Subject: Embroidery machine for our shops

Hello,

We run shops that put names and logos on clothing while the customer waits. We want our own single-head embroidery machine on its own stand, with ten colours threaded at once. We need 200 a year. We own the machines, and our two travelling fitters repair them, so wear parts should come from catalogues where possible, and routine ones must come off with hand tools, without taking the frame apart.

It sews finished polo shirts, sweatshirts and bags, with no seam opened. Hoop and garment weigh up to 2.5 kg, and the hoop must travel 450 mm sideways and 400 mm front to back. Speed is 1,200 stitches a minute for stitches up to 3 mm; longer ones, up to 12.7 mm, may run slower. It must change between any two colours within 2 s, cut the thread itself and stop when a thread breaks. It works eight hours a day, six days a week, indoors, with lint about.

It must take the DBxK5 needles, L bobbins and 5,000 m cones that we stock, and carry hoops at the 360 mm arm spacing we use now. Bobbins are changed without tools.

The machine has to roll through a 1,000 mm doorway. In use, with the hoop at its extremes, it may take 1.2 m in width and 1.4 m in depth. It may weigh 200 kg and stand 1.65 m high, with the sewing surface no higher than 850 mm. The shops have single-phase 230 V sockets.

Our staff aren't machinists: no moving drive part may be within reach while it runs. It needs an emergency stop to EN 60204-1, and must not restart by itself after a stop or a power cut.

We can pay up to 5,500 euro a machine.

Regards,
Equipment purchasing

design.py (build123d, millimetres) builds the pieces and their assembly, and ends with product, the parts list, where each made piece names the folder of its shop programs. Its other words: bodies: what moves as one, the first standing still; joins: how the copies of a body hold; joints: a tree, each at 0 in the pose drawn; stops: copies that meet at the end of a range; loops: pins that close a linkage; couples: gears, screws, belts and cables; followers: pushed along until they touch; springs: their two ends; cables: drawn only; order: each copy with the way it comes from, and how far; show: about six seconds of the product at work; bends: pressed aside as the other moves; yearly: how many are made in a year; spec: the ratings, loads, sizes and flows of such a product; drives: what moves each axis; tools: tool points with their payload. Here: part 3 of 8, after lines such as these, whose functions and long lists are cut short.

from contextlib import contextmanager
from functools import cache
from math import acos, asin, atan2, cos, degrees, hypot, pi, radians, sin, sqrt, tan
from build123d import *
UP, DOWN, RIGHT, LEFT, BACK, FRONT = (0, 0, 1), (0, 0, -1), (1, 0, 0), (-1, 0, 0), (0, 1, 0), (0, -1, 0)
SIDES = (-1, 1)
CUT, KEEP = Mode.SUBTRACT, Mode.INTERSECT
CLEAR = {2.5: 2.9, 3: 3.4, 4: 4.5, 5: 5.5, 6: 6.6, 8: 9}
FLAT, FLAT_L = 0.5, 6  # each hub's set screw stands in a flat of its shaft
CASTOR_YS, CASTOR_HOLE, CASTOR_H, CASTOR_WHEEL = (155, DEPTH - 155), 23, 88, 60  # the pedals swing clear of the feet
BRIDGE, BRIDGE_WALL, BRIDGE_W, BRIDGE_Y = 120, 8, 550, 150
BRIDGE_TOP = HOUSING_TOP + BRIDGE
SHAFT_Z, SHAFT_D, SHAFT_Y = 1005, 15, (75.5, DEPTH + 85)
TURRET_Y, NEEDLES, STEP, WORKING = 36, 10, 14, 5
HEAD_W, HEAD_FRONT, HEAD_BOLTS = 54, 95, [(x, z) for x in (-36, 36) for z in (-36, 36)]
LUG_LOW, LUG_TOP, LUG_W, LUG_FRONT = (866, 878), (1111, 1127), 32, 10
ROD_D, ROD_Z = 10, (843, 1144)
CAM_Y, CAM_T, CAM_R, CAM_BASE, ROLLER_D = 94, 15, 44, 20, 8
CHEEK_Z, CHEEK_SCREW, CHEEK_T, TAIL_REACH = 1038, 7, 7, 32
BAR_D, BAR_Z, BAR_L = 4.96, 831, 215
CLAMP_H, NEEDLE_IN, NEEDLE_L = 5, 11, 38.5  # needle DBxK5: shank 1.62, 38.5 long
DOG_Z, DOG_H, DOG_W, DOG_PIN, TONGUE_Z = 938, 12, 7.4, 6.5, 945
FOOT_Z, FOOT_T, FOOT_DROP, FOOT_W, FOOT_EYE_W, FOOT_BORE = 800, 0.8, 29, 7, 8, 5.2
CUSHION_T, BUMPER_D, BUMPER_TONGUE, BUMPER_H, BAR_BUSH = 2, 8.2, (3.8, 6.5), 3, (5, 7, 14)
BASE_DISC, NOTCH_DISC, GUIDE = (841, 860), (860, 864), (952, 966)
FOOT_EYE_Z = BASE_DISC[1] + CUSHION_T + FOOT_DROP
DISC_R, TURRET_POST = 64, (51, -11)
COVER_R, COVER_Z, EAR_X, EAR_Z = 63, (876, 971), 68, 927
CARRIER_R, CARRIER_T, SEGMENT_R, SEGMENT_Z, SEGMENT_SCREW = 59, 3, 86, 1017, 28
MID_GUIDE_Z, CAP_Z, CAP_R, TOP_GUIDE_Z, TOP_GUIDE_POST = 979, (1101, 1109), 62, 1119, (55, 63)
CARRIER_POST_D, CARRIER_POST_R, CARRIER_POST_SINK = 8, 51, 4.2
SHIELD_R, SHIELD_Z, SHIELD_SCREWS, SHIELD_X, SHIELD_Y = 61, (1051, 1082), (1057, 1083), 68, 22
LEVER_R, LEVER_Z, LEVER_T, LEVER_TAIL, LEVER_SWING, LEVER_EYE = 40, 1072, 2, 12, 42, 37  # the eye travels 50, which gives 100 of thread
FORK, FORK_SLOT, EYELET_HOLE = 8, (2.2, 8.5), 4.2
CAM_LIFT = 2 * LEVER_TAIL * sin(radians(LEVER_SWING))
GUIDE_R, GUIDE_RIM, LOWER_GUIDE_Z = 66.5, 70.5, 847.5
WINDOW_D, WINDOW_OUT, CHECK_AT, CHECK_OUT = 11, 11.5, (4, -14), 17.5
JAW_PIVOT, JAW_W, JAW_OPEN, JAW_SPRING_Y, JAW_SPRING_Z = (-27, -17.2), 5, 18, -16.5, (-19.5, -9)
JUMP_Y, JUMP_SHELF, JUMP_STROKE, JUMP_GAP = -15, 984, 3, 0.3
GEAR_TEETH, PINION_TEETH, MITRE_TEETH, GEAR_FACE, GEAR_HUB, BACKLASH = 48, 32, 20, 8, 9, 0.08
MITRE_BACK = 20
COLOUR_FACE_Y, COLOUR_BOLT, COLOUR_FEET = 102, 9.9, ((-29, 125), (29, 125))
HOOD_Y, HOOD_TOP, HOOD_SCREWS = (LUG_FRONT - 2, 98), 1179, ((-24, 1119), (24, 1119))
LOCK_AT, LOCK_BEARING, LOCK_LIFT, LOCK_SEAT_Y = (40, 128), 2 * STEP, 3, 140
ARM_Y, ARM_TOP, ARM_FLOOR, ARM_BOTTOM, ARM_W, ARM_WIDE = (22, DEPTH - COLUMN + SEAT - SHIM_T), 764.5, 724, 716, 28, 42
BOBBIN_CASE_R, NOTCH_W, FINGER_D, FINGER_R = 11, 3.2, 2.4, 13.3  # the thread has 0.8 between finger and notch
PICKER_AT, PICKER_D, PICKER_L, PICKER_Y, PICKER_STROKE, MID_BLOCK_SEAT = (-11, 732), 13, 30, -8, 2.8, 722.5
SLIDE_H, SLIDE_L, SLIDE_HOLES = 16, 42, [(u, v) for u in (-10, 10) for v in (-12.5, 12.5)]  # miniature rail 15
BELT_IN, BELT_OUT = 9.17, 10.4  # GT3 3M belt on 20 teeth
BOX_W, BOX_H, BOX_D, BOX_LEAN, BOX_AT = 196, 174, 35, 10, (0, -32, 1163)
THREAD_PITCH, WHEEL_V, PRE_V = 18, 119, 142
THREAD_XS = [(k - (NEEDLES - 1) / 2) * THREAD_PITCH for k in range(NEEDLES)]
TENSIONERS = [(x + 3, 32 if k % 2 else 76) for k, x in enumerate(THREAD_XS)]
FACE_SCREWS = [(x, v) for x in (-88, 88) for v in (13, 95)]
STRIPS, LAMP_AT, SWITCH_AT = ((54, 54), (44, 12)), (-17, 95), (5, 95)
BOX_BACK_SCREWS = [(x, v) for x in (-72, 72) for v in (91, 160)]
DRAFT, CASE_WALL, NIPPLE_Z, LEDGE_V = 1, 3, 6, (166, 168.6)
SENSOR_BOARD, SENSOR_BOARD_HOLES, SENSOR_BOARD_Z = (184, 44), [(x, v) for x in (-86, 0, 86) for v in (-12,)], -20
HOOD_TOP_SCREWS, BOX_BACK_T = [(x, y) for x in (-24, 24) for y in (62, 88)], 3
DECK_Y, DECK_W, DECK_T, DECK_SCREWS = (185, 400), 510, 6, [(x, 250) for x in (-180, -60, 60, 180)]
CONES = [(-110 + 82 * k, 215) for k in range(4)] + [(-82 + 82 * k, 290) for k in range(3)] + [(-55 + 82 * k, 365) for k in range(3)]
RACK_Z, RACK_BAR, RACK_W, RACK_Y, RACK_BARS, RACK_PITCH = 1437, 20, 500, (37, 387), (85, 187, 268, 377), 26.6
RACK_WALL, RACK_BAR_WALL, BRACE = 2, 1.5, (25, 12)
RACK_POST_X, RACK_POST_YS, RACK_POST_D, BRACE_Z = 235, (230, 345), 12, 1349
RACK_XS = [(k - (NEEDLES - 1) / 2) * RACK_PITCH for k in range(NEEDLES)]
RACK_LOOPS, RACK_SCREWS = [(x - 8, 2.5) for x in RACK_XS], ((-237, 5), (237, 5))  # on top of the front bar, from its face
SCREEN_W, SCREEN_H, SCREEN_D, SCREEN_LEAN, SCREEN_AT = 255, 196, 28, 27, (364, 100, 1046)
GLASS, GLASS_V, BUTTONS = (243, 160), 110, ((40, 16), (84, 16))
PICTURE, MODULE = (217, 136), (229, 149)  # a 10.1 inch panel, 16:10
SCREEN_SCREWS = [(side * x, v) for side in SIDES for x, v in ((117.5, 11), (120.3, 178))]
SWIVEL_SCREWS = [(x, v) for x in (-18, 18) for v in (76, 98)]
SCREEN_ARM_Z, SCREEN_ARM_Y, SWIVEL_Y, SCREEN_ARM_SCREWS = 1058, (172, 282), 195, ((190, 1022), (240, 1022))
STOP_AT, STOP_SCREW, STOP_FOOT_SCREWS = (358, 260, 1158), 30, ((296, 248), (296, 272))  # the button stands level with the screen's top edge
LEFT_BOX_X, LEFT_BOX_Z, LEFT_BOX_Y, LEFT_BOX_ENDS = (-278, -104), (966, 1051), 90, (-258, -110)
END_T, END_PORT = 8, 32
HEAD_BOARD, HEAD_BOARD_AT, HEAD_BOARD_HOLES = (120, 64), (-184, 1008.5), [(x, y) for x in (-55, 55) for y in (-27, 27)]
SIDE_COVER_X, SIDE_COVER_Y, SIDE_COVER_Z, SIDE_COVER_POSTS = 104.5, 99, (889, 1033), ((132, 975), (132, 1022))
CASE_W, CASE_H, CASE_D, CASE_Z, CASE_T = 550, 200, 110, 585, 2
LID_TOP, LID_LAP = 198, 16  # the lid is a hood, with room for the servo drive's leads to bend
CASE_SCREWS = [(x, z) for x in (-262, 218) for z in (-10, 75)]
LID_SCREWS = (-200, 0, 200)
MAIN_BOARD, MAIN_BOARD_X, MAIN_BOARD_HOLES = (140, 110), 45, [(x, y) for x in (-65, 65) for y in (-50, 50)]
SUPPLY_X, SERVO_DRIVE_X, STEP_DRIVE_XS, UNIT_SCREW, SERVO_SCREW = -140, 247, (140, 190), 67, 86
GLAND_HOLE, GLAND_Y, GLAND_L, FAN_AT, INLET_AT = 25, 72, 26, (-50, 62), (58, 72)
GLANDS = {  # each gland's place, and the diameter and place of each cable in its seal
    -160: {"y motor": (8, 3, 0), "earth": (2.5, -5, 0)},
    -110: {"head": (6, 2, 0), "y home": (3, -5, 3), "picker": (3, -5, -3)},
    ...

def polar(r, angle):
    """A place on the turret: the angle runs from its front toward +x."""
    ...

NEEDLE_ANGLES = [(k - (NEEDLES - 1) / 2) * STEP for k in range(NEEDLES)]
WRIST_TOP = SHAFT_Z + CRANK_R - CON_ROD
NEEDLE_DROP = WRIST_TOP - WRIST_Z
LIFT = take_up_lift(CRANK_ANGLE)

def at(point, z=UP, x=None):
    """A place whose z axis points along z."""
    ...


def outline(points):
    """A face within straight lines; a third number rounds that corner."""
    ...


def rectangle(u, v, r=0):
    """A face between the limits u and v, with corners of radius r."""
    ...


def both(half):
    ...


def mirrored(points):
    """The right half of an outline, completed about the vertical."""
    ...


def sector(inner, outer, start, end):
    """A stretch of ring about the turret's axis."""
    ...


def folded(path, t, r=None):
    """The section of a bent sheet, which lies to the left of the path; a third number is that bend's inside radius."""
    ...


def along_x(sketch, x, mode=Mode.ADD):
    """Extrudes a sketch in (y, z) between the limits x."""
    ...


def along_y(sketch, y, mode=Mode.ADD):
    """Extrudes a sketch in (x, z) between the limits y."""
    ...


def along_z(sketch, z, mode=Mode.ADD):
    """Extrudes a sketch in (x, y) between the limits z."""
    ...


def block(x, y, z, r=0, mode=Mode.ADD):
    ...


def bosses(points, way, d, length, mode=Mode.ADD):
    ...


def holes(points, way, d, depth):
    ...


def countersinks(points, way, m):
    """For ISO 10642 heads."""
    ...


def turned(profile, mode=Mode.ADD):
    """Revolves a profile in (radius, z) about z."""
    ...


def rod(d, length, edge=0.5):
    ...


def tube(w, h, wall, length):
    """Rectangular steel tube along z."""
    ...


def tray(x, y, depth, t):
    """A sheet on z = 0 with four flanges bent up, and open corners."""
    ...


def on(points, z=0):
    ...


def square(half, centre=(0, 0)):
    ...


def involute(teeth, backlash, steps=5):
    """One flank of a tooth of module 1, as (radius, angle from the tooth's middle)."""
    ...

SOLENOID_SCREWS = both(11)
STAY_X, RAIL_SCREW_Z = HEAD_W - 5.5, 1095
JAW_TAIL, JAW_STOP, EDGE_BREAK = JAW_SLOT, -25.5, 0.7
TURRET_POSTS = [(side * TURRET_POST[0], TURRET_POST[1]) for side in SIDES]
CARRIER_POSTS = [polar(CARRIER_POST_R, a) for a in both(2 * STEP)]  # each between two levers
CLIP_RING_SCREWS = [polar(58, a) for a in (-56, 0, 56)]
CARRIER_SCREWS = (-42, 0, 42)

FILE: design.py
def make_needle_bar():
    with BuildPart() as bar:
        rod(BAR_D, BAR_L, 0.3)
        holes([(0, 0, 0)], UP, 1.7, NEEDLE_IN)
        holes([(0, 0, BAR_L)], DOWN, 3, 8)
        holes([(0, -3, CLAMP_H / 2)], BACK, 2.7, 3)  # the clamp's screw reaches the needle here
    return bar.part


def make_needle_clamp():
    with BuildPart() as clamp:
        along_z(outline(mirrored([(4.6, -6.5, 1), (4.6, -3, 2), (3.6, 3.7, 3.5)])), (0, CLAMP_H))
        holes([(2.9, -4.7, 0)], UP, 1.6, CLAMP_H)  # thread eye
        holes([(0, 0, 0)], UP, 5, CLAMP_H)
        holes([(0, -6.5, CLAMP_H / 2)], BACK, 2.5, 5)
    return clamp.part


def make_foot_bumper():
    """Polyurethane of 80 Shore A, round the bar under the foot's lower eye; its tongue bears next to the riser, and leaves the clamp's thread eye free."""
    wide, reach = BUMPER_TONGUE
    with BuildPart() as bumper:
        bosses([(0, 0, 0)], UP, BUMPER_D, BUMPER_H)
        block(both(wide / 2), (-reach, 0), (0, BUMPER_H), 0.5)
        holes([(0, 0, 0)], UP, FOOT_BORE, BUMPER_H)
    return bumper.part


def make_bar_dog():
    tongue = TONGUE_Z - DOG_Z
    with BuildPart() as dog:
        along_z(outline(mirrored([(DOG_W / 2, -DOG_PIN - 2.3, 1), (DOG_W / 2, 3.7, 3.6)])), (0, DOG_H))
        block(both(2), (2, 10), (tongue - 2, tongue + 2), 1)
        holes([(0, 0, 0)], UP, 5, DOG_H)
        holes([(0, -DOG_PIN, DOG_H)], DOWN, 2, 5)
        holes([(0, -DOG_PIN - 2.3, 3)], BACK, 3, 7.5)
    return dog.part

def make_presser_foot():
    """Its origin is under the pad; both eyes ride on the needle bar, and the riser between them in the notched disc's slot."""
    low, high, t = BAR_Z + CLAMP_H + BUMPER_H - FOOT_Z, FOOT_EYE_Z - FOOT_Z, FOOT_T
    with BuildPart() as foot:
        along_x(folded([(-3, 0), (5.8, 0), (5.8, low + t), (-7.6 + t, low + t), (-7.6 + t, high), (4, high)], t, 1.2), both(FOOT_EYE_W / 2))
        for side in SIDES:  # the eyes are wider than the pad, and the leg is narrower
            along_z(outline([(side * FOOT_EYE_W / 2, 2), (side * FOOT_W / 2, 3.4), (side * FOOT_W / 2, 7), (side * 5, 7), (side * 5, 2)]), (0, high + t), CUT)
            block(sorted((side * FOOT_W / 2, side * 5)), (-4, 4), (0, t), mode=CUT)
            along_y(outline([(side * 4, 2.6), (side * 1.9, 5), (side * 1.9, low - 6), (side * 4, low - 2)]), (4, 7), CUT)
        holes([(0, 0, 0)], UP, 2.6, t)
        holes([(0, 0, low)], UP, FOOT_BORE, high - low + t)
    return foot.part


def coil(outer, wire, length):
    with BuildPart() as spring:
        turned([(outer / 2 - wire, 0), (outer / 2, 0), (outer / 2, length), (outer / 2 - wire, length)])
    return spring.part


RETURN_COIL = (6.8, 0.45)
RETURN_SPRING, FOOT_SPRING = BAR_Z + BAR_L - GUIDE[1], DOG_Z - FOOT_EYE_Z - FOOT_T
LOCK_SPRING_L, SLIDER_TOP = LOCK_SEAT_Y - 122, SHAFT_Z + CAM_BASE + LIFT + 40


def make_return_spring():
    return coil(*RETURN_COIL, RETURN_SPRING)


def make_working_return_spring():
    return coil(*RETURN_COIL, RETURN_SPRING - NEEDLE_DROP)


def make_foot_spring():
    return coil(6.8, 0.5, FOOT_SPRING)


def make_working_foot_spring():
    return coil(6.8, 0.5, FOOT_SPRING - NEEDLE_DROP + FOOT_DROP)


def make_slider_spring():
    return coil(13.5, 1.1, CAP_Z[0] - SLIDER_TOP)


def make_lock_spring():
    return coil(6.5, 0.5, LOCK_SPRING_L)


def make_jaw_spring():
    return coil(3, 0.3, JAW_SPRING_Z[1] - JAW_SPRING_Z[0])


def make_clip_ring():
    with BuildPart() as ring:
        along_z(sector(53, DISC_R - 1, -71, 71), (-11, 0))
        holes(on(CLIP_RING_SCREWS), DOWN, 3, 11)
        for a in NEEDLE_ANGLES:
            holes([(*polar(DISC_R - 1, a), -6)], (*polar(-1, a), 0), 2.5, 7)
    return ring.part


def make_thread_clip():
    """Holds a thread's tail; a flat plate, screwed against the ring."""
    with BuildPart() as clip:
        along_z(outline(mirrored([(6.6, -4.5, 1.5), (6.6, 4.5, 1.5)])), (0, 0.8))
        holes([(0, 0, 0)], UP, CLEAR[2.5], 0.8)
    return clip.part


def make_lower_cover():
    t, wrap, ear, face = 1, 70, EAR_Z - COVER_Z[0], TURRET_POST[1] - 4
    corner = COVER_R / cos(radians(wrap))
    end = (corner + face - t) / tan(radians(wrap))
    with BuildPart() as cover:
        along_z(sector(COVER_R - t, COVER_R, -wrap, wrap), (0, COVER_Z[1] - COVER_Z[0]))
        along_z(folded([(-EAR_X - 8, face - t), (-end, face - t), (0, -corner, COVER_R - t), (end, face - t), (EAR_X + 8, face - t)], t), (ear - 12, ear + 12))
        holes([(x, face, ear) for x in both(EAR_X)], FRONT, CLEAR[4], t)
    return cover.part


def make_guard_carrier():
    with BuildPart() as carrier:
        along_z(sector(CARRIER_R - CARRIER_T, CARRIER_R, -69, 69), (0, SEGMENT_Z + SEGMENT_SCREW + 4 - GUIDE[0]))
        for a in NEEDLE_ANGLES:
            holes([(*polar(CARRIER_R + 1, a), SEGMENT_Z + z - GUIDE[0]) for z in both(SEGMENT_SCREW)], (*polar(-1, a), 0), 3, CARRIER_T + 2)
        for a in CARRIER_SCREWS:
            holes([(*polar(CARRIER_R + 1, a), (GUIDE[1] - GUIDE[0]) / 2)], (*polar(-1, a), 0), CLEAR[3], CARRIER_T + 2)
    return carrier.part


SEGMENT_WALL = 2


def segment_face(wall=0):
    """A guard segment from the side, in (up, out from the carrier)."""
    out = SEGMENT_R - CARRIER_R
    top = [(SEGMENT_SCREW + 4.5, SEGMENT_WALL - wall), (23.5 - wall, SEGMENT_WALL - wall, 0.6 + wall), (20.5 - wall, out - 1.5 - wall, 4.5 - wall), (0, out - wall, 120 - wall)]
    return top + [(-p[0], *p[1:]) for p in top[-2::-1]]


def guard_segment_moulding():
    """Its feet lie on z = 0; its sides follow the turret's radii, which gives their draft."""
    out = SEGMENT_R - CARRIER_R
    width = lambda z: (CARRIER_R + z) * tan(radians(STEP / 2)) - 0.7
    with BuildPart() as segment:
        along_x(outline(segment_face() + segment_face(SEGMENT_WALL)[::-1]), both(12))
        along_y(outline(mirrored([(width(0), 0), (width(out), out)])), both(40), KEEP)
        holes([(0, y, 0) for y in both(SEGMENT_SCREW)], UP, CLEAR[3], SEGMENT_WALL)
        holes([(*CHECK_AT, CHECK_OUT)], UP, 2.3, out)
        screw_bosses([CHECK_AT], out - 1.6, out - 1.6 - CHECK_OUT, 2.3)  # for the check spring
    return segment.part


def make_guard_segment():
    moulding = guard_segment_moulding()
    with BuildPart() as segment:
        add(moulding)
        holes([(0, -SEGMENT_SCREW, WINDOW_OUT)], BACK, WINDOW_D, 2 * SEGMENT_SCREW)  # the thread's window
    return segment.part


def make_guide_spacer():
    with BuildPart() as spacer:
        turned([(2.25, 0), (4, 0), (4, MID_GUIDE_Z - GUIDE[1]), (2.25, MID_GUIDE_Z - GUIDE[1])])
    return spacer.part


GUIDE_EYES = [polar(GUIDE_R, a) for a in NEEDLE_ANGLES]


def make_lower_guide():
    """Keeps the threads off the cover and the notched disc."""
    with BuildPart() as guide:
        along_z(sector(53, GUIDE_RIM, -71, 71), (0, 1.5))
        fillet(guide.edges().filter_by(Axis.Z), 3)
        holes(on(GUIDE_EYES), UP, EYELET_HOLE, 1.5)
        holes(on(CLIP_RING_SCREWS), UP, CLEAR[3], 1.5)
    return guide.part


def make_middle_guide():
    with BuildPart() as guide:
        along_z(sector(CARRIER_R + 0.5, GUIDE_RIM, -83, 83), (0, 1.5))
        for start, end in ((-83, -72), (72, 83)):
            along_z(sector(46.5, 62, start, end), (0, 1.5))
        holes(on(GUIDE_EYES), UP, EYELET_HOLE, 1.5)
        holes(on(TURRET_POSTS), UP, CLEAR[4], 1.5)
    return guide.part


TOP_GUIDE_POSTS = [polar(TOP_GUIDE_POST[0], a) for a in both(TOP_GUIDE_POST[1] - STEP / 2)]


def make_carrier_post():
    """Two of them join the bar guide to the lever carrier, so that the turret is carried next to both bearings of its rod."""
    high = CAP_Z[0] - GUIDE[1]
    with BuildPart() as post:
        rod(CARRIER_POST_D, high, 0.3)
        holes([(0, 0, 0)], UP, 4, 9)
        holes([(0, 0, high)], DOWN, 4, 9)
    return post.part


def make_lever_carrier():
    high = CAP_Z[1] - CAP_Z[0]
    with BuildPart() as cap:
        with BuildSketch():
            add(sector(8, CAP_R, -72, 72))
            Circle(13)
            fillet([v for v in vertices() if abs(hypot(v.X, v.Y) - 13) < 0.01 and v.Y < -1 or hypot(v.X, v.Y) > CAP_R - 0.01], 5)
        extrude(amount=high)
        holes([(0, 0, 0)], UP, ROD_D, high)
        holes([(*polar(LEVER_R, a), 0) for a in NEEDLE_ANGLES], UP, CLEAR[3], high)
        holes([(*polar(LEVER_R, a), high) for a in NEEDLE_ANGLES], DOWN, 6, 3.5)
        holes(on(TOP_GUIDE_POSTS), UP, 3, high)
        holes(on(CARRIER_POSTS), UP, CLEAR[4], high)
        holes(on(CARRIER_POSTS, high), DOWN, 8, CARRIER_POST_SINK)
        holes([(13, 0, high / 2)], LEFT, 4, 9)
    return cap.part


def make_lever_fork():
    """Its origin is on the lever's pin."""
    top = CAP_Z[0] - LEVER_Z
    with BuildPart() as fork:
        block(both(FORK / 2), both(FORK / 2), (-3.5, top))
        block(both(FORK_SLOT[0] / 2), both(FORK / 2), (-3.5, FORK_SLOT[1]), mode=CUT)
        holes([(-FORK / 2, 0, 0)], RIGHT, 2, FORK)
        holes([(0, 0, top)], DOWN, 3, 8)
    return fork.part


def make_take_up_lever():
    """The eye lies on +x. The tail's ball lies in the slider's fork or under the rail."""
    with BuildPart() as lever:
        with BuildSketch():
            add(outline([(-LEVER_TAIL, -1.2), (0, -2.3), (LEVER_EYE, -1.7), (LEVER_EYE, 1.7), (0, 2.3), (-LEVER_TAIL, 1.2)]))
            for x, r in ((-LEVER_TAIL, 3), (0, 3.3), (LEVER_EYE, 4)):
                with Locations((x, 0)):
                    Circle(r)
        extrude(amount=LEVER_T / 2, both=True)
        holes([(0, 0, -1)], UP, 2.1, LEVER_T)
        holes([(LEVER_EYE, 0, -1)], UP, EYELET_HOLE, LEVER_T)
    return lever.part


RAIL_Z, RAIL_GAP = LEVER_Z - CAM_LIFT / 2 + 3.05, 3.1


def rail_blank():
    """Holds the tails of the parked levers down; the slider's fork fills its gap."""
    back, screw = HEAD_FRONT - TURRET_Y, RAIL_SCREW_Z - RAIL_Z
    with BuildPart() as rail:
        bosses([(0, 0, 0)], UP, 2 * TAIL_REACH, 2)
        along_z(outline(mirrored([(17, 0), (17, 44, 6), (38, 51), (38, back - 5)])), (0, 2))
        along_x(folded([(back - 6, 0), (back, 0), (back, 8)], 2), both(38))
        along_y(outline(mirrored([(38, 6), (38, screw - 5.5, 2), (HEAD_W, screw - 5.5, 2), (HEAD_W, screw + 4.5, 2)])), (back - 2, back))
        holes([(0, 0, 0)], UP, 40, 2)
        block(both(RAIL_GAP), (-TAIL_REACH - 1, 0), (0, 2), mode=CUT)
        holes([(x, back, screw) for x in both(STAY_X + 1)], FRONT, CLEAR[3], 2)
    return rail.part


def make_take_up_rail():
    blank = rail_blank()
    with BuildPart() as rail:
        add(blank)
        along_y(outline(mirrored([(RAIL_GAP + EDGE_BREAK, 0), (RAIL_GAP, EDGE_BREAK)])), (-TAIL_REACH - 1, 0), CUT)  # leads the tails in and out
    return rail.part


def make_top_guide():
    with BuildPart() as guide:
        along_z(sector(51, 70, -69, 69), (0, 4))
        fillet(guide.edges().filter_by(Axis.Z), 3)
        holes([(*polar(64.5, a), 0) for a in NEEDLE_ANGLES], UP, EYELET_HOLE, 4)
        holes(on(TOP_GUIDE_POSTS), UP, CLEAR[3], 4)
    return guide.part


def shield(side):
    """Half of the fixed cover under the parked levers; the working lever drops between the halves."""
    t, gap, end = 1, degrees(asin(6.5 / SHIELD_R)), 72
    face, high = SHIELD_Y - TURRET_Y - t, SHIELD_Z[1] - SHIELD_Z[0]
    corner = polar(SHIELD_R / cos(radians((end - gap) / 2)), (end + gap) / 2)
    foot = (corner[0] + (face - corner[1]) / tan(radians(end)), face)
    path = [polar(SHIELD_R, gap), (*corner, SHIELD_R - t), foot, (SHIELD_X + 6, face)]
    with BuildPart() as cover:
        along_z(folded([(side * p[0], *p[1:]) for p in path][::side], t), (0, high))
        along_y(rectangle(sorted((side * (SHIELD_X - 5), side * (SHIELD_X + 6))), (0, high + 8), 2), (face, face + t))
        holes([(side * SHIELD_X, face, z - SHIELD_Z[0]) for z in SHIELD_SCREWS], BACK, CLEAR[3], t)
    return cover.part


def make_left_shield():
    return shield(-1)


def make_right_shield():
    return shield(1)


def make_shield_stay():
    """Its origin is on the head arm's front face, between its two screws."""
    x, front, half = SHIELD_X + 10 - STAY_X - 1, SHIELD_Y - HEAD_FRONT, (SHIELD_SCREWS[1] - SHIELD_SCREWS[0]) / 2
    with BuildPart() as stay:
        along_z(folded([(x - 15, front), (x, front), (x, 0), (-5, 0)], 3), both(half + 5))
        holes([(0, 0, z) for z in both(half)], FRONT, CLEAR[3], 3)
        holes([(x - 10, front, z) for z in both(half)], BACK, 3, 3)
    return stay.part


def make_gear_hood():
    """Covers the colour gears, and lies on the four posts that carry the tension box; its origin is on its top front edge."""
    t, deep, half = 2, HOOD_Y[1] - HOOD_Y[0], LUG_W + 3
    with BuildPart() as hood:
        along_y(folded([(half, LUG_TOP[1] + 1 - HOOD_TOP), (half, 0), (-half, 0), (-half, LUG_TOP[1] + 1 - HOOD_TOP)], t), (5, deep))
        along_x(folded([(20, 0), (0, 0), (0, LUG_TOP[0] + 2 - HOOD_TOP)], t), both(half - 5))
        holes([(x, 0, z - HOOD_TOP) for x, z in HOOD_SCREWS], BACK, CLEAR[4], t)
        holes([(x, y - HOOD_Y[0], 0) for x, y in HOOD_TOP_SCREWS], DOWN, CLEAR[4], t)
    return hood.part


# ---------------------------------------------------------------- tension box and thread stand


@cache
def tension_case_skin():
    with BuildPart() as skin:
        extrude(Plane.XY.offset(-BOX_D) * rectangle(both(BOX_W / 2), (0, BOX_H), 7), BOX_D, dir=UP, taper=DRAFT)
        fillet(skin.edges().group_by(Axis.Z)[-1], 2.5)
        extrude(rectangle(both(89), LEDGE_V, 1), 2 * NIPPLE_Z - 1, dir=UP, taper=DRAFT)  # the ledge that holds the thread tubes
    return skin.part


def screw_bosses(points, face, length, hole):
    """They hang from the inside of a moulded case's face."""
    for x, y in points:
        end = Plane.XY.offset(face - length) * Pos(x, y)
        extrude(end * Face(Wire.make_circle(1.28 * hole)), length, dir=UP, taper=-0.6)
        extrude(end * Face(Wire.make_circle(hole / 2)), length, dir=UP, taper=0.55, mode=CUT)


@cache
def tension_case_moulding():
    wall = CASE_WALL
    with BuildPart() as case:
        add(tension_case_skin())
        extrude(Plane.XY.offset(-BOX_D) * rectangle(both(BOX_W / 2 - wall), (wall, BOX_H - wall), 4), BOX_D - wall, dir=UP, taper=DRAFT, mode=CUT)
        block(both(BOX_W / 2 - 6), (22, 86), (-wall, 0), 4, CUT)  # behind the face plate
        block((LAMP_AT[0] - 8, SWITCH_AT[0] + 10), (80, 103), (-wall, 0), 3, CUT)
        screw_bosses(FACE_SCREWS, -wall, 9, 2.3)
        screw_bosses(BOX_BACK_SCREWS, -wall, BOX_D - wall, 3.3)
        screw_bosses([(x, WHEEL_V + v) for x, v in SENSOR_BOARD_HOLES], -wall, -SENSOR_BOARD_Z - wall, 2.3)
        holes(on(FACE_SCREWS), DOWN, 2.3, wall)
        holes([(x, STRIPS[1][1], 0) for x in both(STRIPS[1][0])], DOWN, 5, wall)  # for the screws' tips
        holes([(x, WHEEL_V, 0) for x in THREAD_XS], DOWN, CLEAR[6], wall)
        holes([(x, PRE_V, 0) for x in THREAD_XS], DOWN, CLEAR[4], wall)
    return case.part


def make_tension_case():
    with BuildPart() as case:
        add(tension_case_moulding())
        holes([(x, LEDGE_V[1], NIPPLE_Z) for x in THREAD_XS], FRONT, 4, 3)  # each thread runs straight on to its first tensioner
    return case.part


def make_tension_face():
    with BuildPart() as face:
        block(both(BOX_W / 2 - 3), (5, 104), (0, 3), 4)
        holes(on(TENSIONERS), UP, CLEAR[4], 3)
        holes(on(FACE_SCREWS), UP, CLEAR[3], 3)
        holes([(side * x, v, 0) for x, v in STRIPS for side in SIDES], UP, 3, 3)
        holes(on([LAMP_AT, SWITCH_AT]), UP, 6.4, 3)
    return face.part


def thread_strip(screw):
    """An angle with an eye for each thread; its origin is between its screws."""
    with BuildPart() as strip:
        along_x(folded([(-6, 10), (-6, 0), (4, 0)], 1), both(83))
        holes([(x, 0, 0) for x in both(screw)], UP, CLEAR[3], 1)
        holes([(0.96 * x, -6, 6.5) for x in THREAD_XS], BACK, 2.5, 1)
    return strip.part


def make_upper_thread_strip():
    return thread_strip(STRIPS[0][0])


def make_lower_thread_strip():
    return thread_strip(STRIPS[1][0])


BOX_PLACE = Location(BOX_AT, (90 - BOX_LEAN, 0, 0))
BOX_FOOT_V = (HOOD_TOP - BOX_AT[2] + BOX_D * sin(radians(BOX_LEAN))) / cos(radians(BOX_LEAN))
BOX_CABLE = (-55, 62)


def make_tension_back():
    """Closes the tension box, and stands with its foot on the gear hood."""
    t, toe = BOX_BACK_T, (BOX_PLACE.inverse() * Pos(0, HOOD_Y[1] - 2, HOOD_TOP)).position
    with BuildPart() as back:
        along_x(folded([(toe.Y, toe.Z), (BOX_FOOT_V, -BOX_D), (60, -BOX_D)][::-1], t), both(32))
        block(both(BOX_W / 2 - 1), (BOX_FOOT_V + 9, BOX_H - 1), (-BOX_D - t, -BOX_D), 6)
        holes(on(BOX_BACK_SCREWS, -BOX_D), DOWN, CLEAR[4], t)
        holes(on([BOX_CABLE], -BOX_D), DOWN, 10, t)
        holes([(BOX_PLACE.inverse() * Pos(x, y, HOOD_TOP)).position for x, y in HOOD_TOP_SCREWS], (0, cos(radians(BOX_LEAN)), sin(radians(BOX_LEAN))), CLEAR[4], t)
    return back.part


def circuit_board(size, screws):
    with BuildPart() as board:
        block(both(size[0] / 2), both(size[1] / 2), (0, 1.6))
        holes(on(screws), UP, 3.2, 1.6)
    return board.part


def make_thread_break_board():
    return circuit_board(SENSOR_BOARD, SENSOR_BOARD_HOLES)


RACK_POSTS = [(x, y) for x in both(RACK_POST_X) for y in RACK_POST_YS]


def make_cone_deck():
    with BuildPart() as deck:
        block(both(DECK_W / 2), DECK_Y, (0, DECK_T), 10)
        holes(on(DECK_SCREWS + RACK_POSTS), UP, CLEAR[6], DECK_T)
        countersinks(on(RACK_POSTS), UP, 6)
        holes(on(CONES), UP, CLEAR[4], DECK_T)
        countersinks(on(CONES), UP, 4)
    return deck.part


def make_cone_pin():
    with BuildPart() as pin:
        rod(8, 110, 0.8)
        holes([(0, 0, 0)], UP, 4, 9)
    return pin.part


def make_rack_post():
    high = RACK_Z - BRIDGE_TOP - DECK_T
    with BuildPart() as post:
        rod(RACK_POST_D, high)
        holes([(0, 0, 0)], UP, 6, 14)
        holes([(0, 0, high)], DOWN, 6, 14)
    return post.part


def make_rack_brace():
    half = (RACK_POST_YS[1] - RACK_POST_YS[0]) / 2
    with BuildPart() as brace:
        block(both(BRACE[0] / 2), both(half + 14), (0, BRACE[1]))
        holes([(0, y, 0) for y in both(half)], UP, RACK_POST_D + 0.1, 12)
        for side in SIDES:
            holes([(0, side * (half + 14), 6)], (0, -side, 0), 5, 9)
    return brace.part


def make_rack_side():
    start = RACK_Y[0] + RACK_BAR
    with BuildPart() as bar:
        tube(RACK_W - 2 * RACK_POST_X, RACK_BAR, RACK_WALL, RACK_Y[1] - start)
        holes([(0, RACK_BAR / 2, y - start) for y in RACK_POST_YS], FRONT, CLEAR[6], RACK_WALL)
        holes([(0, -RACK_BAR / 2, y - start) for y in RACK_POST_YS], BACK, 12, RACK_WALL)  # for those screws and their key
        holes([(0, RACK_BAR / 2, y - start) for y in (RACK_BARS[0], RACK_BARS[1] + 15)], FRONT, 4.5, 2)  # drains
    return bar.part


def make_rack_front():
    """Solid, along z, which is the machine's x; each thread goes down through it into its tube."""
    with BuildPart() as bar:
        block(both(RACK_BAR / 2), both(RACK_BAR / 2), (0, RACK_W))
        holes([(-RACK_BAR / 2, 0, RACK_W / 2 + x) for x in RACK_XS], RIGHT, 4, 10)
        holes([(0, -RACK_BAR / 2, RACK_W / 2 + x - 6) for x in RACK_XS], BACK, 4, RACK_BAR)
        for spots, d in ((RACK_LOOPS, 1.6), (RACK_SCREWS, 4)):
            holes([(y - RACK_BAR / 2, RACK_BAR / 2, RACK_W / 2 + x) for x, y in spots], FRONT, d, d + 4)
    return bar.part


RACK_BAR_L = 4 * RACK_POST_X - RACK_W


def make_rack_bar():
    with BuildPart() as bar:
        tube(RACK_BAR, RACK_BAR, RACK_BAR_WALL, RACK_BAR_L)
        holes([(0, -RACK_BAR / 2, RACK_BAR_L / 2 + x) for x in RACK_XS], BACK, EYELET_HOLE, RACK_BAR)
    return bar.part


# ---------------------------------------------------------------- screen, covers and control box

SCREEN_PLACE = Location(SCREEN_AT, (90 - SCREEN_LEAN, 0, 0))
SCREEN_CABLE, SCREEN_FACE = (-75, 110), 3.8


@cache
def screen_case_skin():
    with BuildPart() as skin:
        extrude(Plane.XY.offset(-SCREEN_D) * rectangle(both(SCREEN_W / 2), (0, SCREEN_H), 12), SCREEN_D, dir=UP, taper=DRAFT)
        fillet(skin.edges().group_by(Axis.Z)[-1], 2.5)
        block(both(GLASS[0] / 2 + 0.3), (GLASS_V - GLASS[1] / 2 - 0.3, GLASS_V + GLASS[1] / 2 + 0.3), (-2, 0), 7, CUT)
    return skin.part


def make_screen_case():
    wall, face = CASE_WALL, SCREEN_FACE
    with BuildPart() as case:
        add(screen_case_skin())
        extrude(Plane.XY.offset(-SCREEN_D) * rectangle(both(SCREEN_W / 2 - wall), (wall, SCREEN_H - wall), 9), SCREEN_D - face, dir=UP, taper=DRAFT, mode=CUT)
        block(both(MODULE[0] / 2 + 1), [GLASS_V + v for v in both(MODULE[1] / 2 + 1)], (-face, 0), 2, CUT)
        screw_bosses(SCREEN_SCREWS, -face, SCREEN_D - face, 3.3)
        holes(on(BUTTONS), DOWN, 12.2, face)
    return case.part


def make_screen_back():
    with BuildPart() as back:
        block(both(SCREEN_W / 2 - 1), (1, SCREEN_H - 1), (0, 2), 11)
        holes(on(SCREEN_SCREWS), UP, CLEAR[4], 2)
        holes(on(SWIVEL_SCREWS), UP, CLEAR[4], 2)
        holes(on([SCREEN_CABLE]), UP, 10, 2)
    return back.part


def make_screen_swivel():
    """In the screen's frame, with its foot on the screen arm."""
    z, lean = -SCREEN_D - 2, radians(SCREEN_LEAN)
    local = lambda y: (SCREEN_PLACE.inverse() * Pos(SCREEN_AT[0], y, SCREEN_ARM_Z)).position
    knee = (SCREEN_ARM_Z - SCREEN_AT[2] - z * sin(lean)) / cos(lean)
    with BuildPart() as swivel:
        along_x(folded([(108, z), (knee, z), (local(SWIVEL_Y + 22).Y, local(SWIVEL_Y + 22).Z)], 4), both(28))
        holes(on(SWIVEL_SCREWS, z), DOWN, CLEAR[4], 4)
        holes([local(SWIVEL_Y)], (0, cos(lean), sin(lean)), CLEAR[8], 4)
    return swivel.part


def make_screen_arm():
    """Its origin is on the bridge's end, at the arm's top."""
    out = SCREEN_AT[0] - BRIDGE_W / 2
    with BuildPart() as arm:
        along_y(folded([(out + 30, 0), (0, 0), (0, -50)], 5), SCREEN_ARM_Y)
        holes([(0, y, z - SCREEN_ARM_Z) for y, z in SCREEN_ARM_SCREWS], RIGHT, CLEAR[6], 5)
        holes([(out, SWIVEL_Y, 0)], DOWN, CLEAR[8], 5)
        holes([(x - BRIDGE_W / 2, y, 0) for x, y in STOP_FOOT_SCREWS], DOWN, CLEAR[4], 5)
    return arm.part


def make_stop_bracket():
    """Its origin is under the stop station."""
    foot, knee = SCREEN_ARM_Z - STOP_AT[2], STOP_FOOT_SCREWS[0][0] + 20 - STOP_AT[0]
    with BuildPart() as bracket:
        along_y(folded([(knee - 29, foot), (knee, foot), (knee, -4), (42, -4)], 4), both(22))
        holes([(x - STOP_AT[0], y - STOP_AT[1], foot) for x, y in STOP_FOOT_SCREWS], UP, 4, 4)
        holes([(x, 0, 0) for x in both(STOP_SCREW)], DOWN, CLEAR[4], 4)
    return bracket.part


def left_box_section(inset):
    """In (y, z) from the bridge's face, at the box's middle."""
    deep, half, corner = BRIDGE_Y - LEFT_BOX_Y - inset, (LEFT_BOX_Z[1] - LEFT_BOX_Z[0]) / 2 - inset, 10 - inset * 0.586
    return [(0, half), (corner - deep, half), (-deep, half - corner), (-deep, corner - half), (corner - deep, -half), (0, -half)]


def make_left_box():
    half = (LEFT_BOX_Z[1] - LEFT_BOX_Z[0]) / 2
    with BuildPart() as box:
        along_x(folded(left_box_section(0), 1.5), (0, LEFT_BOX_X[1] - LEFT_BOX_X[0]))
        holes([(x - LEFT_BOX_X[0], -20, -half) for x in LEFT_BOX_ENDS], UP, CLEAR[3], 2 * half)
    return box.part


def make_left_box_end():
    section = left_box_section(1.5)
    with BuildPart() as end:
        along_z(outline([(*p, 2 * (p[0] < 0)) for p in section]), both(END_T / 2))
        holes([(-END_PORT, 0, -END_T / 2)], UP, 20, END_T)  # cable way
        for z in both(22):
            holes([(0, z, 0)], LEFT, CLEAR[4], 60)
            block((-70, -24), (z - 5.5, z + 5.5), both(END_T / 2), 1, CUT)  # for the screw's head
        for side in SIDES:
            holes([(-20, side * section[0][1], 0)], (0, -side, 0), 3, 9)
    return end.part


def make_head_board():
    return circuit_board(HEAD_BOARD, HEAD_BOARD_HOLES)


def make_side_cover():
    with BuildPart() as cover:
        along_z(folded([(HEAD_W + 2 - SIDE_COVER_X, 0), (0, 0), (0, BRIDGE_Y - SIDE_COVER_Y - 1)], 1.5), (0, SIDE_COVER_Z[1] - SIDE_COVER_Z[0]))
        holes([(0, y - SIDE_COVER_Y, z - SIDE_COVER_Z[0]) for y, z in SIDE_COVER_POSTS], LEFT, CLEAR[4], 1.5)
    return cover.part


UNIT_SCREWS = [(x, y) for x in (SUPPLY_X - 80, SUPPLY_X + 80, *STEP_DRIVE_XS) for y in both(UNIT_SCREW)] + [(SERVO_DRIVE_X, y) for y in both(SERVO_SCREW)]
EARTH_AT, FRAME_EARTH_X, CONTACTOR_AT, CONTACTOR_SCREW = (12, 70), -180, (-75, 70), 17.5


def make_control_box():
    """Its z points to the back of the machine, and its y down."""
    x, y, t = CASE_W / 2, CASE_H / 2, CASE_T
    with BuildPart() as box:
        tray(both(x), both(y), CASE_D, t)
        holes([(u, -v, 0) for u, v in CASE_SCREWS], UP, CLEAR[6], t)
        holes(on(UNIT_SCREWS), UP, CLEAR[4], t)
        holes([(MAIN_BOARD_X + u, v, 0) for u, v in MAIN_BOARD_HOLES], UP, CLEAR[3], t)
        holes([(u, -y, CASE_D - 8) for u in LID_SCREWS], BACK, CLEAR[4], CASE_H)
        holes([(CONTACTOR_AT[0] + u, y, CONTACTOR_AT[1]) for u in both(CONTACTOR_SCREW)], FRONT, CLEAR[4], t)
        holes([(u, -y, GLAND_Y) for u in GLANDS], BACK, GLAND_HOLE + 0.2, t)
        holes([(-x, v, z) for v, z in square(25, FAN_AT)], RIGHT, CLEAR[4], t)
        for k in range(-3, 4):  # the fan's grille
            along_x(Pos(*FAN_AT) * rectangle((7 * k - 2, 7 * k + 2), both(20), 1.9), (-x, t - x), CUT)
        along_x(Pos(*INLET_AT) * rectangle(both(24), both(14), 1), (-x, t - x), CUT)  # IEC C14 inlet with switch and fuse
        holes([(-x, *EARTH_AT)], RIGHT, CLEAR[4], t)  # earth stud, on bare metal
    return box.part


def make_control_box_lid():
    """Its origin is in its outer face, and its z points into the box."""
    t = 1.5
    x, y = CASE_W / 2 + t, CASE_H / 2 + t
    with BuildPart() as lid:
        tray(both(x), both(y), LID_TOP - CASE_D + LID_LAP, t)
        holes([(u, -y, LID_TOP - CASE_D + 8) for u in LID_SCREWS], BACK, CLEAR[4], 2 * y)
        for k in range(12):  # air outlet over the drives
            block((122 + 10 * k, 126 + 10 * k), both(45), (0, t), 1.9, CUT)
    return lid.part


def make_main_board():
    return circuit_board(MAIN_BOARD, MAIN_BOARD_HOLES)


# ---------------------------------------------------------------- bought parts


def hexagon(across, z, mode=Mode.ADD):
    along_z(outline([polar(across / sqrt(3), 60 * k) for k in range(6)]), z, mode)


def shank(m, length):
    return [(0, -length), (0.38 * m, -length), (m / 2, 0.12 * m - length)]

def make_cap_screw(m, length):
    head = {2.5: 4.5, 3: 5.5, 4: 7, 5: 8.5, 6: 10, 8: 13}[m] / 2
    with BuildPart() as screw:
        turned([*shank(m, length), (m / 2, 0), (head, 0), (head, 0.9 * m), (head - 0.1 * m, m), (0, m)])
        hexagon(0.8 * m, (0.45 * m, m), CUT)
    return screw.part


def make_button_screw(m, length):
    head = {2.5: 4.7, 3: 5.7, 4: 7.6, 5: 9.5, 6: 10.5}[m] / 2
    with BuildPart() as screw:
        turned([*shank(m, length), (m / 2, 0), (head, 0), (head, 0.1 * m), (0.8 * head, 0.36 * m), (0.42 * head, 0.55 * m), (0, 0.55 * m)])
        hexagon(0.6 * m, (0.15 * m, m), CUT)
    return screw.part


def make_countersunk_screw(m, length):
    with BuildPart() as screw:
        turned([*shank(m, length), (m / 2, -0.62 * m), (1.12 * m, 0), (0, 0)])
        hexagon(0.62 * m, (-0.45 * m, 0), CUT)
    return screw.part


def make_set_screw(m, length):
    with BuildPart() as screw:
        turned([*shank(m, length), (m / 2, 0), (0, 0)])
        hexagon(m / 2, (-0.39 * length, 0), CUT)
    return screw.part


def make_tapping_screw(d, length):
    head = 0.83 * d
    with BuildPart() as screw:
        turned([(0, -length), (0.1 * d, -length), (d / 2, 0.8 * d - length), (d / 2, 0), (0.95 * d, 0), (0.95 * d, 0.58 * head), (0.62 * d, head), (0, head)])
        for x, y in ((0.48, 0.1), (0.1, 0.48)):
            block(both(x * d), both(y * d), (head / 2, head), mode=CUT)
    return screw.part


def make_shoulder_screw(d, length, m, thread):
    """Its shoulder seats on z = 0."""
    with BuildPart() as screw:
        turned([*shank(m, thread), (m / 2, 0), (d / 2 - 0.02, 0), (d / 2 - 0.02, length), (0.8 * d, length), (0.8 * d, length + 0.65 * d), (0, length + 0.65 * d)])
        hexagon(d / 2, (length + 0.2 * d, length + d), CUT)
    return screw.part


def make_sleeve(bore, outer, length):
    """Washers, spacers and plain bushes."""
    with BuildPart() as sleeve:
        turned([(bore / 2, 0), (outer / 2, 0), (outer / 2, length), (bore / 2, length)])
    return sleeve.part


def make_dowel(d, length):
    with BuildPart() as pin:
        rod(d, length, 0.1 * d)
    return pin.part


def make_nut(m, across, high):
    with BuildPart() as nut:
        hexagon(across, (0, high))
        holes([(0, 0, 0)], UP, m, high)
    return nut.part


def make_flange_nut():
    with BuildPart() as nut:
        turned([(0, 0), (5.9, 0), (5.9, 1), (3.9, 1.8), (0, 1.8)])
        hexagon(8, (0, 5))
        holes([(0, 0, 0)], UP, 5, 5)
    return nut.part


def make_standoff(m, across, length):
    """A stud below, a tapped hole above."""
    with BuildPart() as post:
        hexagon(across, (0, length))
        bosses([(0, 0, 0)], DOWN, m, 6)
        holes([(0, 0, length)], DOWN, m, min(length - 1, 10))
    return post.part


def make_inner_ring(bore, outer, wide):
    return make_sleeve(bore, bore + 0.32 * (outer - bore), wide)


def make_outer_ring(bore, outer, wide):
    return make_sleeve(bore + 0.32 * (outer - bore) + 0.6, outer, wide)


def make_foot_stud():
    with BuildPart() as stud:
        turned([(0, 16), (7, 16), (7, 30), (0, 30)])
        hexagon(17, (30, 42))
        bosses([(0, 0, 42)], UP, 12, 80)
    return stud.part


def make_foot_base():
    with BuildPart() as base:
        turned([(0, 0), (36, 0, 1.5), (36, 9, 3), (14, 30, 2), (7, 30), (7, 16), (0, 16)])
    return base.part


CASTOR_AXLE = (-27, CASTOR_WHEEL / 2 - CASTOR_H)


def make_castor_fork():
    """The plate's top is on z = 0; the wheel trails toward -x, with the brake pedal beyond it."""
    x, z = CASTOR_AXLE
    with BuildPart() as fork:
        block(both(30), both(30), (-2.5, 0), 6)
        holes(on(square(CASTOR_HOLE)), DOWN, CLEAR[6], 2.5)
        bosses([(0, 0, -2.5)], DOWN, 42, 10)
        along_y(outline([(21, -12.5), (-66, -12.5, 3), (-66, -30, 3), (-42, -34, 4), (x - 10, z - 10, 8), (x + 10, z - 10, 8), (21, -22, 4)]), both(15))
        block((-70, 25), both(13), (-CASTOR_H, -15), mode=CUT)
        along_y(outline([(-58, -15), (-80, -10), (-102, -14), (-102, -24), (-80, -20), (-58, -25)]), both(13))
        bosses([(x, -15, z)], BACK, 8, 30)
        for side in SIDES:
            bosses([(x, side * 15, z)], (0, side, 0), 14, 2.5)
    return fork.part


def make_castor_wheel():
    r = CASTOR_WHEEL / 2
    with BuildPart() as wheel:
        turned([(4.05, -12.8), (9, -12.8), (9, -5), (r - 7, -5), (r - 7, -12), (r, -12, 3), (r, 12, 3), (r - 7, 12), (r - 7, 5), (9, 5), (9, 12.8), (4.05, 12.8)])
    return wheel.part


def make_buffer(length):
    with BuildPart() as buffer:
        turned([(0, -5), (2, -5), (2, 0), (5, 0), (5, length, 1), (0, length)])
    return buffer.part


def rail_section(play):
    return outline(mirrored([(7.5 + play, -play), (7.5 + play, 4.5), (6.3 + play, 5.8), (6.3 + play, 6.8), (7.5 + play, 8), (7.5 + play, 10 + play)]))


def make_rail(length):
    with BuildPart() as rail:
        along_x(rail_section(0), both(length / 2))
        with Locations((0, 0, 10)), GridLocations(40, 1, (length - 12) // 40 + 1, 1):
            CounterBoreHole(1.75, 3, 4.5)
    return rail.part


def make_slide(length, screws):
    with BuildPart() as slide:
        block(both(length / 2 - 7.6), both(16), (4, SLIDE_H))
        block(both(length / 2), both(15.5), (4, SLIDE_H - 0.6))
        along_x(rail_section(0.05), both(length / 2), CUT)
        holes(on(screws, SLIDE_H), DOWN, 3, 4.5)
    return slide.part


BELTS = {3: dict(wide=9, under=0.38, thick=BELT_OUT - BELT_IN, hub=7, flange=1), 5: dict(wide=15, under=0.57, thick=1.74, hub=8, flange=1.5)}  # GT3 3M and HTD 5M


def tip_radius(pitch, teeth):
    return round(teeth * pitch / 2 / pi - BELTS[pitch]["under"], 2)


def belt_line(pitch):
    """From a pulley's hub end to the middle of its belt."""
    return BELTS[pitch]["hub"] + BELTS[pitch]["flange"] + BELTS[pitch]["wide"] / 2 + 1


def toothed_rim(pitch, teeth, middle):
    r, half, flange = tip_radius(pitch, teeth), BELTS[pitch]["wide"] / 2 + 1, BELTS[pitch]["flange"]
    bosses([(0, 0, middle - half)], UP, 2 * r, 2 * half)
    holes([(*polar(r - 0.13 * pitch, 360 * k / teeth), middle - half) for k in range(teeth)], UP, 0.6 * pitch, 2 * half)
    bosses([(0, 0, middle - half - flange), (0, 0, middle + half)], UP, 2 * r + 4.5, flange)


def make_pulley(pitch, teeth, bore, set_screws=(RIGHT,)):
    hub = BELTS[pitch]["hub"]
    with BuildPart() as pulley:
        toothed_rim(pitch, teeth, belt_line(pitch))
        bosses([(0, 0, 0)], UP, bore + 9, hub)
        holes([(0, 0, 0)], UP, bore, 30)
        for way in set_screws:
            holes([(0, 0, hub / 2)], way, 4, bore + 5)
    return pulley.part


def make_idler():
    with BuildPart() as idler:
        toothed_rim(3, 20, 0)
        bosses([(0, 0, -7)], UP, 7, 14)  # the bearings' inner rings
        holes([(0, 0, -7)], UP, 5.04, 14)
    return idler.part


def make_belt(pitch, first, second, apart):
    r1, r2, belt = tip_radius(pitch, first), tip_radius(pitch, second), BELTS[pitch]
    s = (r1 - r2) / apart
    c = sqrt(1 - s * s)

    def loop(grow):
        a, b = [((r1 + grow) * s, side * (r1 + grow) * c) for side in SIDES], [(apart + (r2 + grow) * s, side * (r2 + grow) * c) for side in SIDES]
        return Wire([Edge.make_line(a[0], b[0]), Edge.make_three_point_arc(b[0], (apart + r2 + grow, 0), b[1]), Edge.make_line(b[1], a[1]), Edge.make_three_point_arc(a[1], (-r1 - grow, 0), a[0])])

    with BuildPart() as part:
        along_z(Face(loop(belt["thick"]), [loop(0)]), both(belt["wide"] / 2))
    return part.part


def make_motor(side, length, pilot, bolt, hole, shaft):
    """The flange's face is on z = 0. Motors with through holes have their corners cut away for the screws."""
    h = side / 2
    with BuildPart() as motor:
        along_z(outline(mirrored([(h - 3, -h), (h, 3 - h), (h, h - 3), (h - 3, h)])), (-length, 0))
        bosses([(0, 0, 0)], UP, pilot, 1.6)
        holes(on(square(bolt)), DOWN, hole, 5)
        if side > 50:
            for x, y in square(bolt + 5):
                block((x - 10, x + 10), (y - 10, y + 10), (-length, -5), 4.5, CUT)
        block(both(8), (-h - 5, -h), (3 - length, 12 - length), 1)  # socket
        holes([(0, 0, 2)], DOWN, shaft + 0.1, 22)
    return motor.part


def make_motor_shaft(d, length):
    with BuildPart() as shaft:
        turned([(0, -19.9), (d / 2, -19.9), (d / 2, length - 0.5), (d / 2 - 0.5, length), (0, length)])
        block((d / 2 - FLAT, d), both(d), (2.5, length), mode=CUT)
    return shaft.part


def make_colour_motor():
    with BuildPart() as motor:
        turned([(4.05, 2), (11, 2), (11, 0), (18, 0), (18, -31), (0, -31), (0, -20), (4.05, -20)])
        along_z(outline(mirrored([(18, -21), (21, -18), (21, 18), (18, 21)])), (-71, -31))
        holes(on(square(COLOUR_BOLT)), DOWN, 3, 7)
    return motor.part


def make_mitre_gear():
    """Module 1; the hub's end is on z = 0 and the cones meet at MITRE_BACK."""
    r, apex = MITRE_TEETH / 2, Vector(0, 0, MITRE_BACK)
    virtual, lean = r * sqrt(2), sqrt(0.5)
    flank = involute(2 * virtual, 0.3, 4)
    spots = [(flank[0][0] - 0.4, -flank[0][1])] + [(q, -a) for q, a in flank] + [(q, a) for q, a in flank[::-1]] + [(flank[0][0] - 0.4, flank[0][1])]
    heel = [Vector(q * cos(a) * lean, q * sin(a), MITRE_BACK - 2 * r + q * cos(a) * lean) for q, a in spots]
    tooth = Solid.make_loft([Wire.make_polygon(heel), Wire.make_polygon([apex + (p - apex) * 0.72 for p in heel])])
    with BuildPart() as gear:
        turned([(4, 0), (8, 0), (8, 8), (9.1, 9.05), (6.5, 12.1), (4, 12.1)])
        with PolarLocations(0, MITRE_TEETH):
            add(tooth)
        holes([(0, 0, 4)], RIGHT, 4, 9)
    return gear.part


def make_solenoid():
    with BuildPart() as case:
        turned([(3.05, 0), (17, 0), (17, 28, 2), (0, 28), (0, 20), (3.05, 20)])
        holes([(x, 0, 0) for x in SOLENOID_SCREWS], UP, 3, 6)
    return case.part


def make_solenoid_shaft():
    with BuildPart() as shaft:
        rod(6, 37.9)
        holes([(3, 0, 2)], LEFT, 2, 6)
    return shaft.part


def make_picker_solenoid():
    """Its front is on z = 0."""
    with BuildPart() as case:
        turned([(2.03, 0), (PICKER_D / 2 - 0.02, 0), (PICKER_D / 2 - 0.02, -PICKER_L), (0, -PICKER_L), (0, -15 - PICKER_STROKE), (2.03, -15 - PICKER_STROKE)])
    return case.part


def make_picker_plunger():
    reach = ARM_Y[0] - PICKER_Y
    with BuildPart() as plunger:
        bosses([(0, 0, -15)], UP, 4, 15 + reach)
        holes([(0, 0, reach)], DOWN, 2.5, 6)
    return plunger.part


def make_jump_solenoid():
    """It stands on z = 0, and its threaded nose points down."""
    with BuildPart() as case:
        turned([(1.53, -8), (4, -8), (4, 0), (8, 0), (8, 30, 1), (0, 30), (0, 10), (1.53, 10)])
    return case.part


def make_jump_plunger():
    with BuildPart() as plunger:
        bosses([(0, 0, 10)], DOWN, 3, JUMP_SHELF + 12 - WRIST_TOP - JAW_TAIL - JUMP_GAP)
    return plunger.part


def make_proximity_switch():
    """M5 x 0.5; its face is on z = 0."""
    with BuildPart() as switch:
        turned([(0, 0), (2.5, 0), (2.5, 28), (1.7, 28), (1.7, 30), (0, 30)])
    return switch.part


def make_cam_roller():
    with BuildPart() as roller:
        turned([*shank(4, 5), (2, 0), (3, 0), (3, 0.5), (ROLLER_D / 2, 0.5), (ROLLER_D / 2, 6.5), (0, 6.5)])
        hexagon(2.5, (4.5, 6.5), CUT)
    return roller.part


HOOK_POINT = 37  # from its set screw


def make_rotary_hook():
    """Its z points to the operator; the point passes 0.2 behind the needle."""
    with BuildPart() as hook:
        turned([(4, 0), (8, 0), (8, 9.5), (15, 9.5), (16.5, 11), (16.5, 20.9), (14.5, 20.9), (14.5, 19.05), (15.55, 19.05), (15.55, 16.95), (14.5, 16.95), (14.5, 11), (0, 11), (0, 9.6), (4, 9.6)])
        along_x(outline([(-4, 21), (10, 21), (-9, 18), (-9, 13), (12, 13), (12, 21.5), (-4, 21.5)]), (8, 17), CUT)  # the gap before the point
        holes([(0, 0, 4.5)], RIGHT, 4, 9)
    return hook.part


def make_hook_basket():
    """With its bobbin case, which pulls out to the front; it stands still inside the hook."""
    r = BOBBIN_CASE_R
    with BuildPart() as basket:
        turned([(0, 11.05), (14.45, 11.05), (14.45, 17), (15.5, 17), (15.5, 19), (14.45, 19), (14.45, 26.5), (r, 26.5), (r, 29, 1), (0, 29)])
        block(both(NOTCH_W / 2), (4, 15), (20.5, 22.5), mode=CUT)  # for the needle
        block(both(NOTCH_W / 2), (r + 0.2, 15), (20.5, 30), mode=CUT)  # for the finger
        block((-9, 7), (-2.5, 2.5), (29, 30), 1)  # latch
    return basket.part


def make_needle():
    """Its butt is on z = 0."""
    with BuildPart() as needle:
        turned([(0, 0), (0.81, 0), (0.81, -14), (0.375, -17), (0.375, 3.5 - NEEDLE_L), (0.05, -NEEDLE_L), (0, -NEEDLE_L)])
    return needle.part


def make_eyelet():
    with BuildPart() as eyelet:
        turned([(1, -2), (2, -2), (2, 0), (3, 0), (3, 1.2, 0.7), (1, 1.2)])
    return eyelet.part


def make_long_eyelet():
    with BuildPart() as eyelet:
        turned([(1, -RACK_BAR - 1), (2, -RACK_BAR - 1, 0.5), (2, 0), (3, 0), (3, 1.2, 0.7), (1, 1.2)])
    return eyelet.part


def make_check_spring():
    """Its coil lies round the segment's boss and its tail under the screw; the thread lifts its loop by up to 8."""
    with BuildPart() as spring:
        turned([(1.55, -0.5), (3.6, -0.5), (3.6, 3), (3.1, 3), (3.1, 0), (1.55, 0)])
        along_y(outline([(-3.2, 0), (-3.2, -0.5), (-5, -2.5), (-5.5, -2.5), (-5.5, -2), (-3.6, 0)]), both(0.25))
        bosses([(-6.8, 0, -2.5)], UP, 3.4, 0.5)
        holes([(-6.8, 0, -2.5)], UP, 2.4, 0.5)
    return spring.part


def make_thread_loop():
    """Its stem is bonded in below z = 0."""
    with BuildPart() as loop:
        bosses([(0, 0, -4)], UP, 1.5, 5.8)
        with Locations(at((0, 0, 4), BACK)):
            Torus(2.4, 0.8)
    return loop.part


def make_tension_discs(d):
    """Stud, discs and felts of a thread tensioner."""
    r = d / 2
    with BuildPart() as discs:
        turned([*shank(4, 7), (2, 0), (r - 1, 0), (r - 1, 0.2 * d), (r - 3, 0.22 * d), (r, 0.27 * d), (r, 0.33 * d), (2, 0.33 * d), (2, 1.15 * d), (0, 1.15 * d)])
        block((-r - 2.5, 2 - r), both(1.5), (0, 0.25 * d), 1)  # thread hook
    return discs.part


def make_tension_knob(d):
    r = d / 2
    with BuildPart() as knob:
        turned([(2, 0.33 * d), (0.9 * r, 0.33 * d), (0.86 * r, 0.55 * d, 0.8), (0.68 * r, 0.58 * d), (0.6 * r, 1.25 * d, 1), (2, 1.25 * d)])
        holes([(*polar(0.7 * r, 45 * k), 0.75 * d) for k in range(8)], UP, 0.1 * d, d)  # grip
    return knob.part


def make_sensor_wheel():
    with BuildPart() as wheel:
        turned([(0, -17), (2.3, -17), (2.3, -8), (3, -8), (3, 0), (4, 0), (4, 1), (7, 1), (7, 2), (5.5, 3), (7, 4), (7, 5), (3, 5), (2.5, 7), (0, 7)])
    return wheel.part


def make_tube_nipple():
    with BuildPart() as nipple:
        turned([(1, -5), (1.85, -5), (2.05, -4), (2.05, -2), (1.85, -2), (2.05, -1.2), (2.05, 0), (4, 0), (4, 6), (2.5, 7), (2.5, 10), (1, 10)])
    return nipple.part
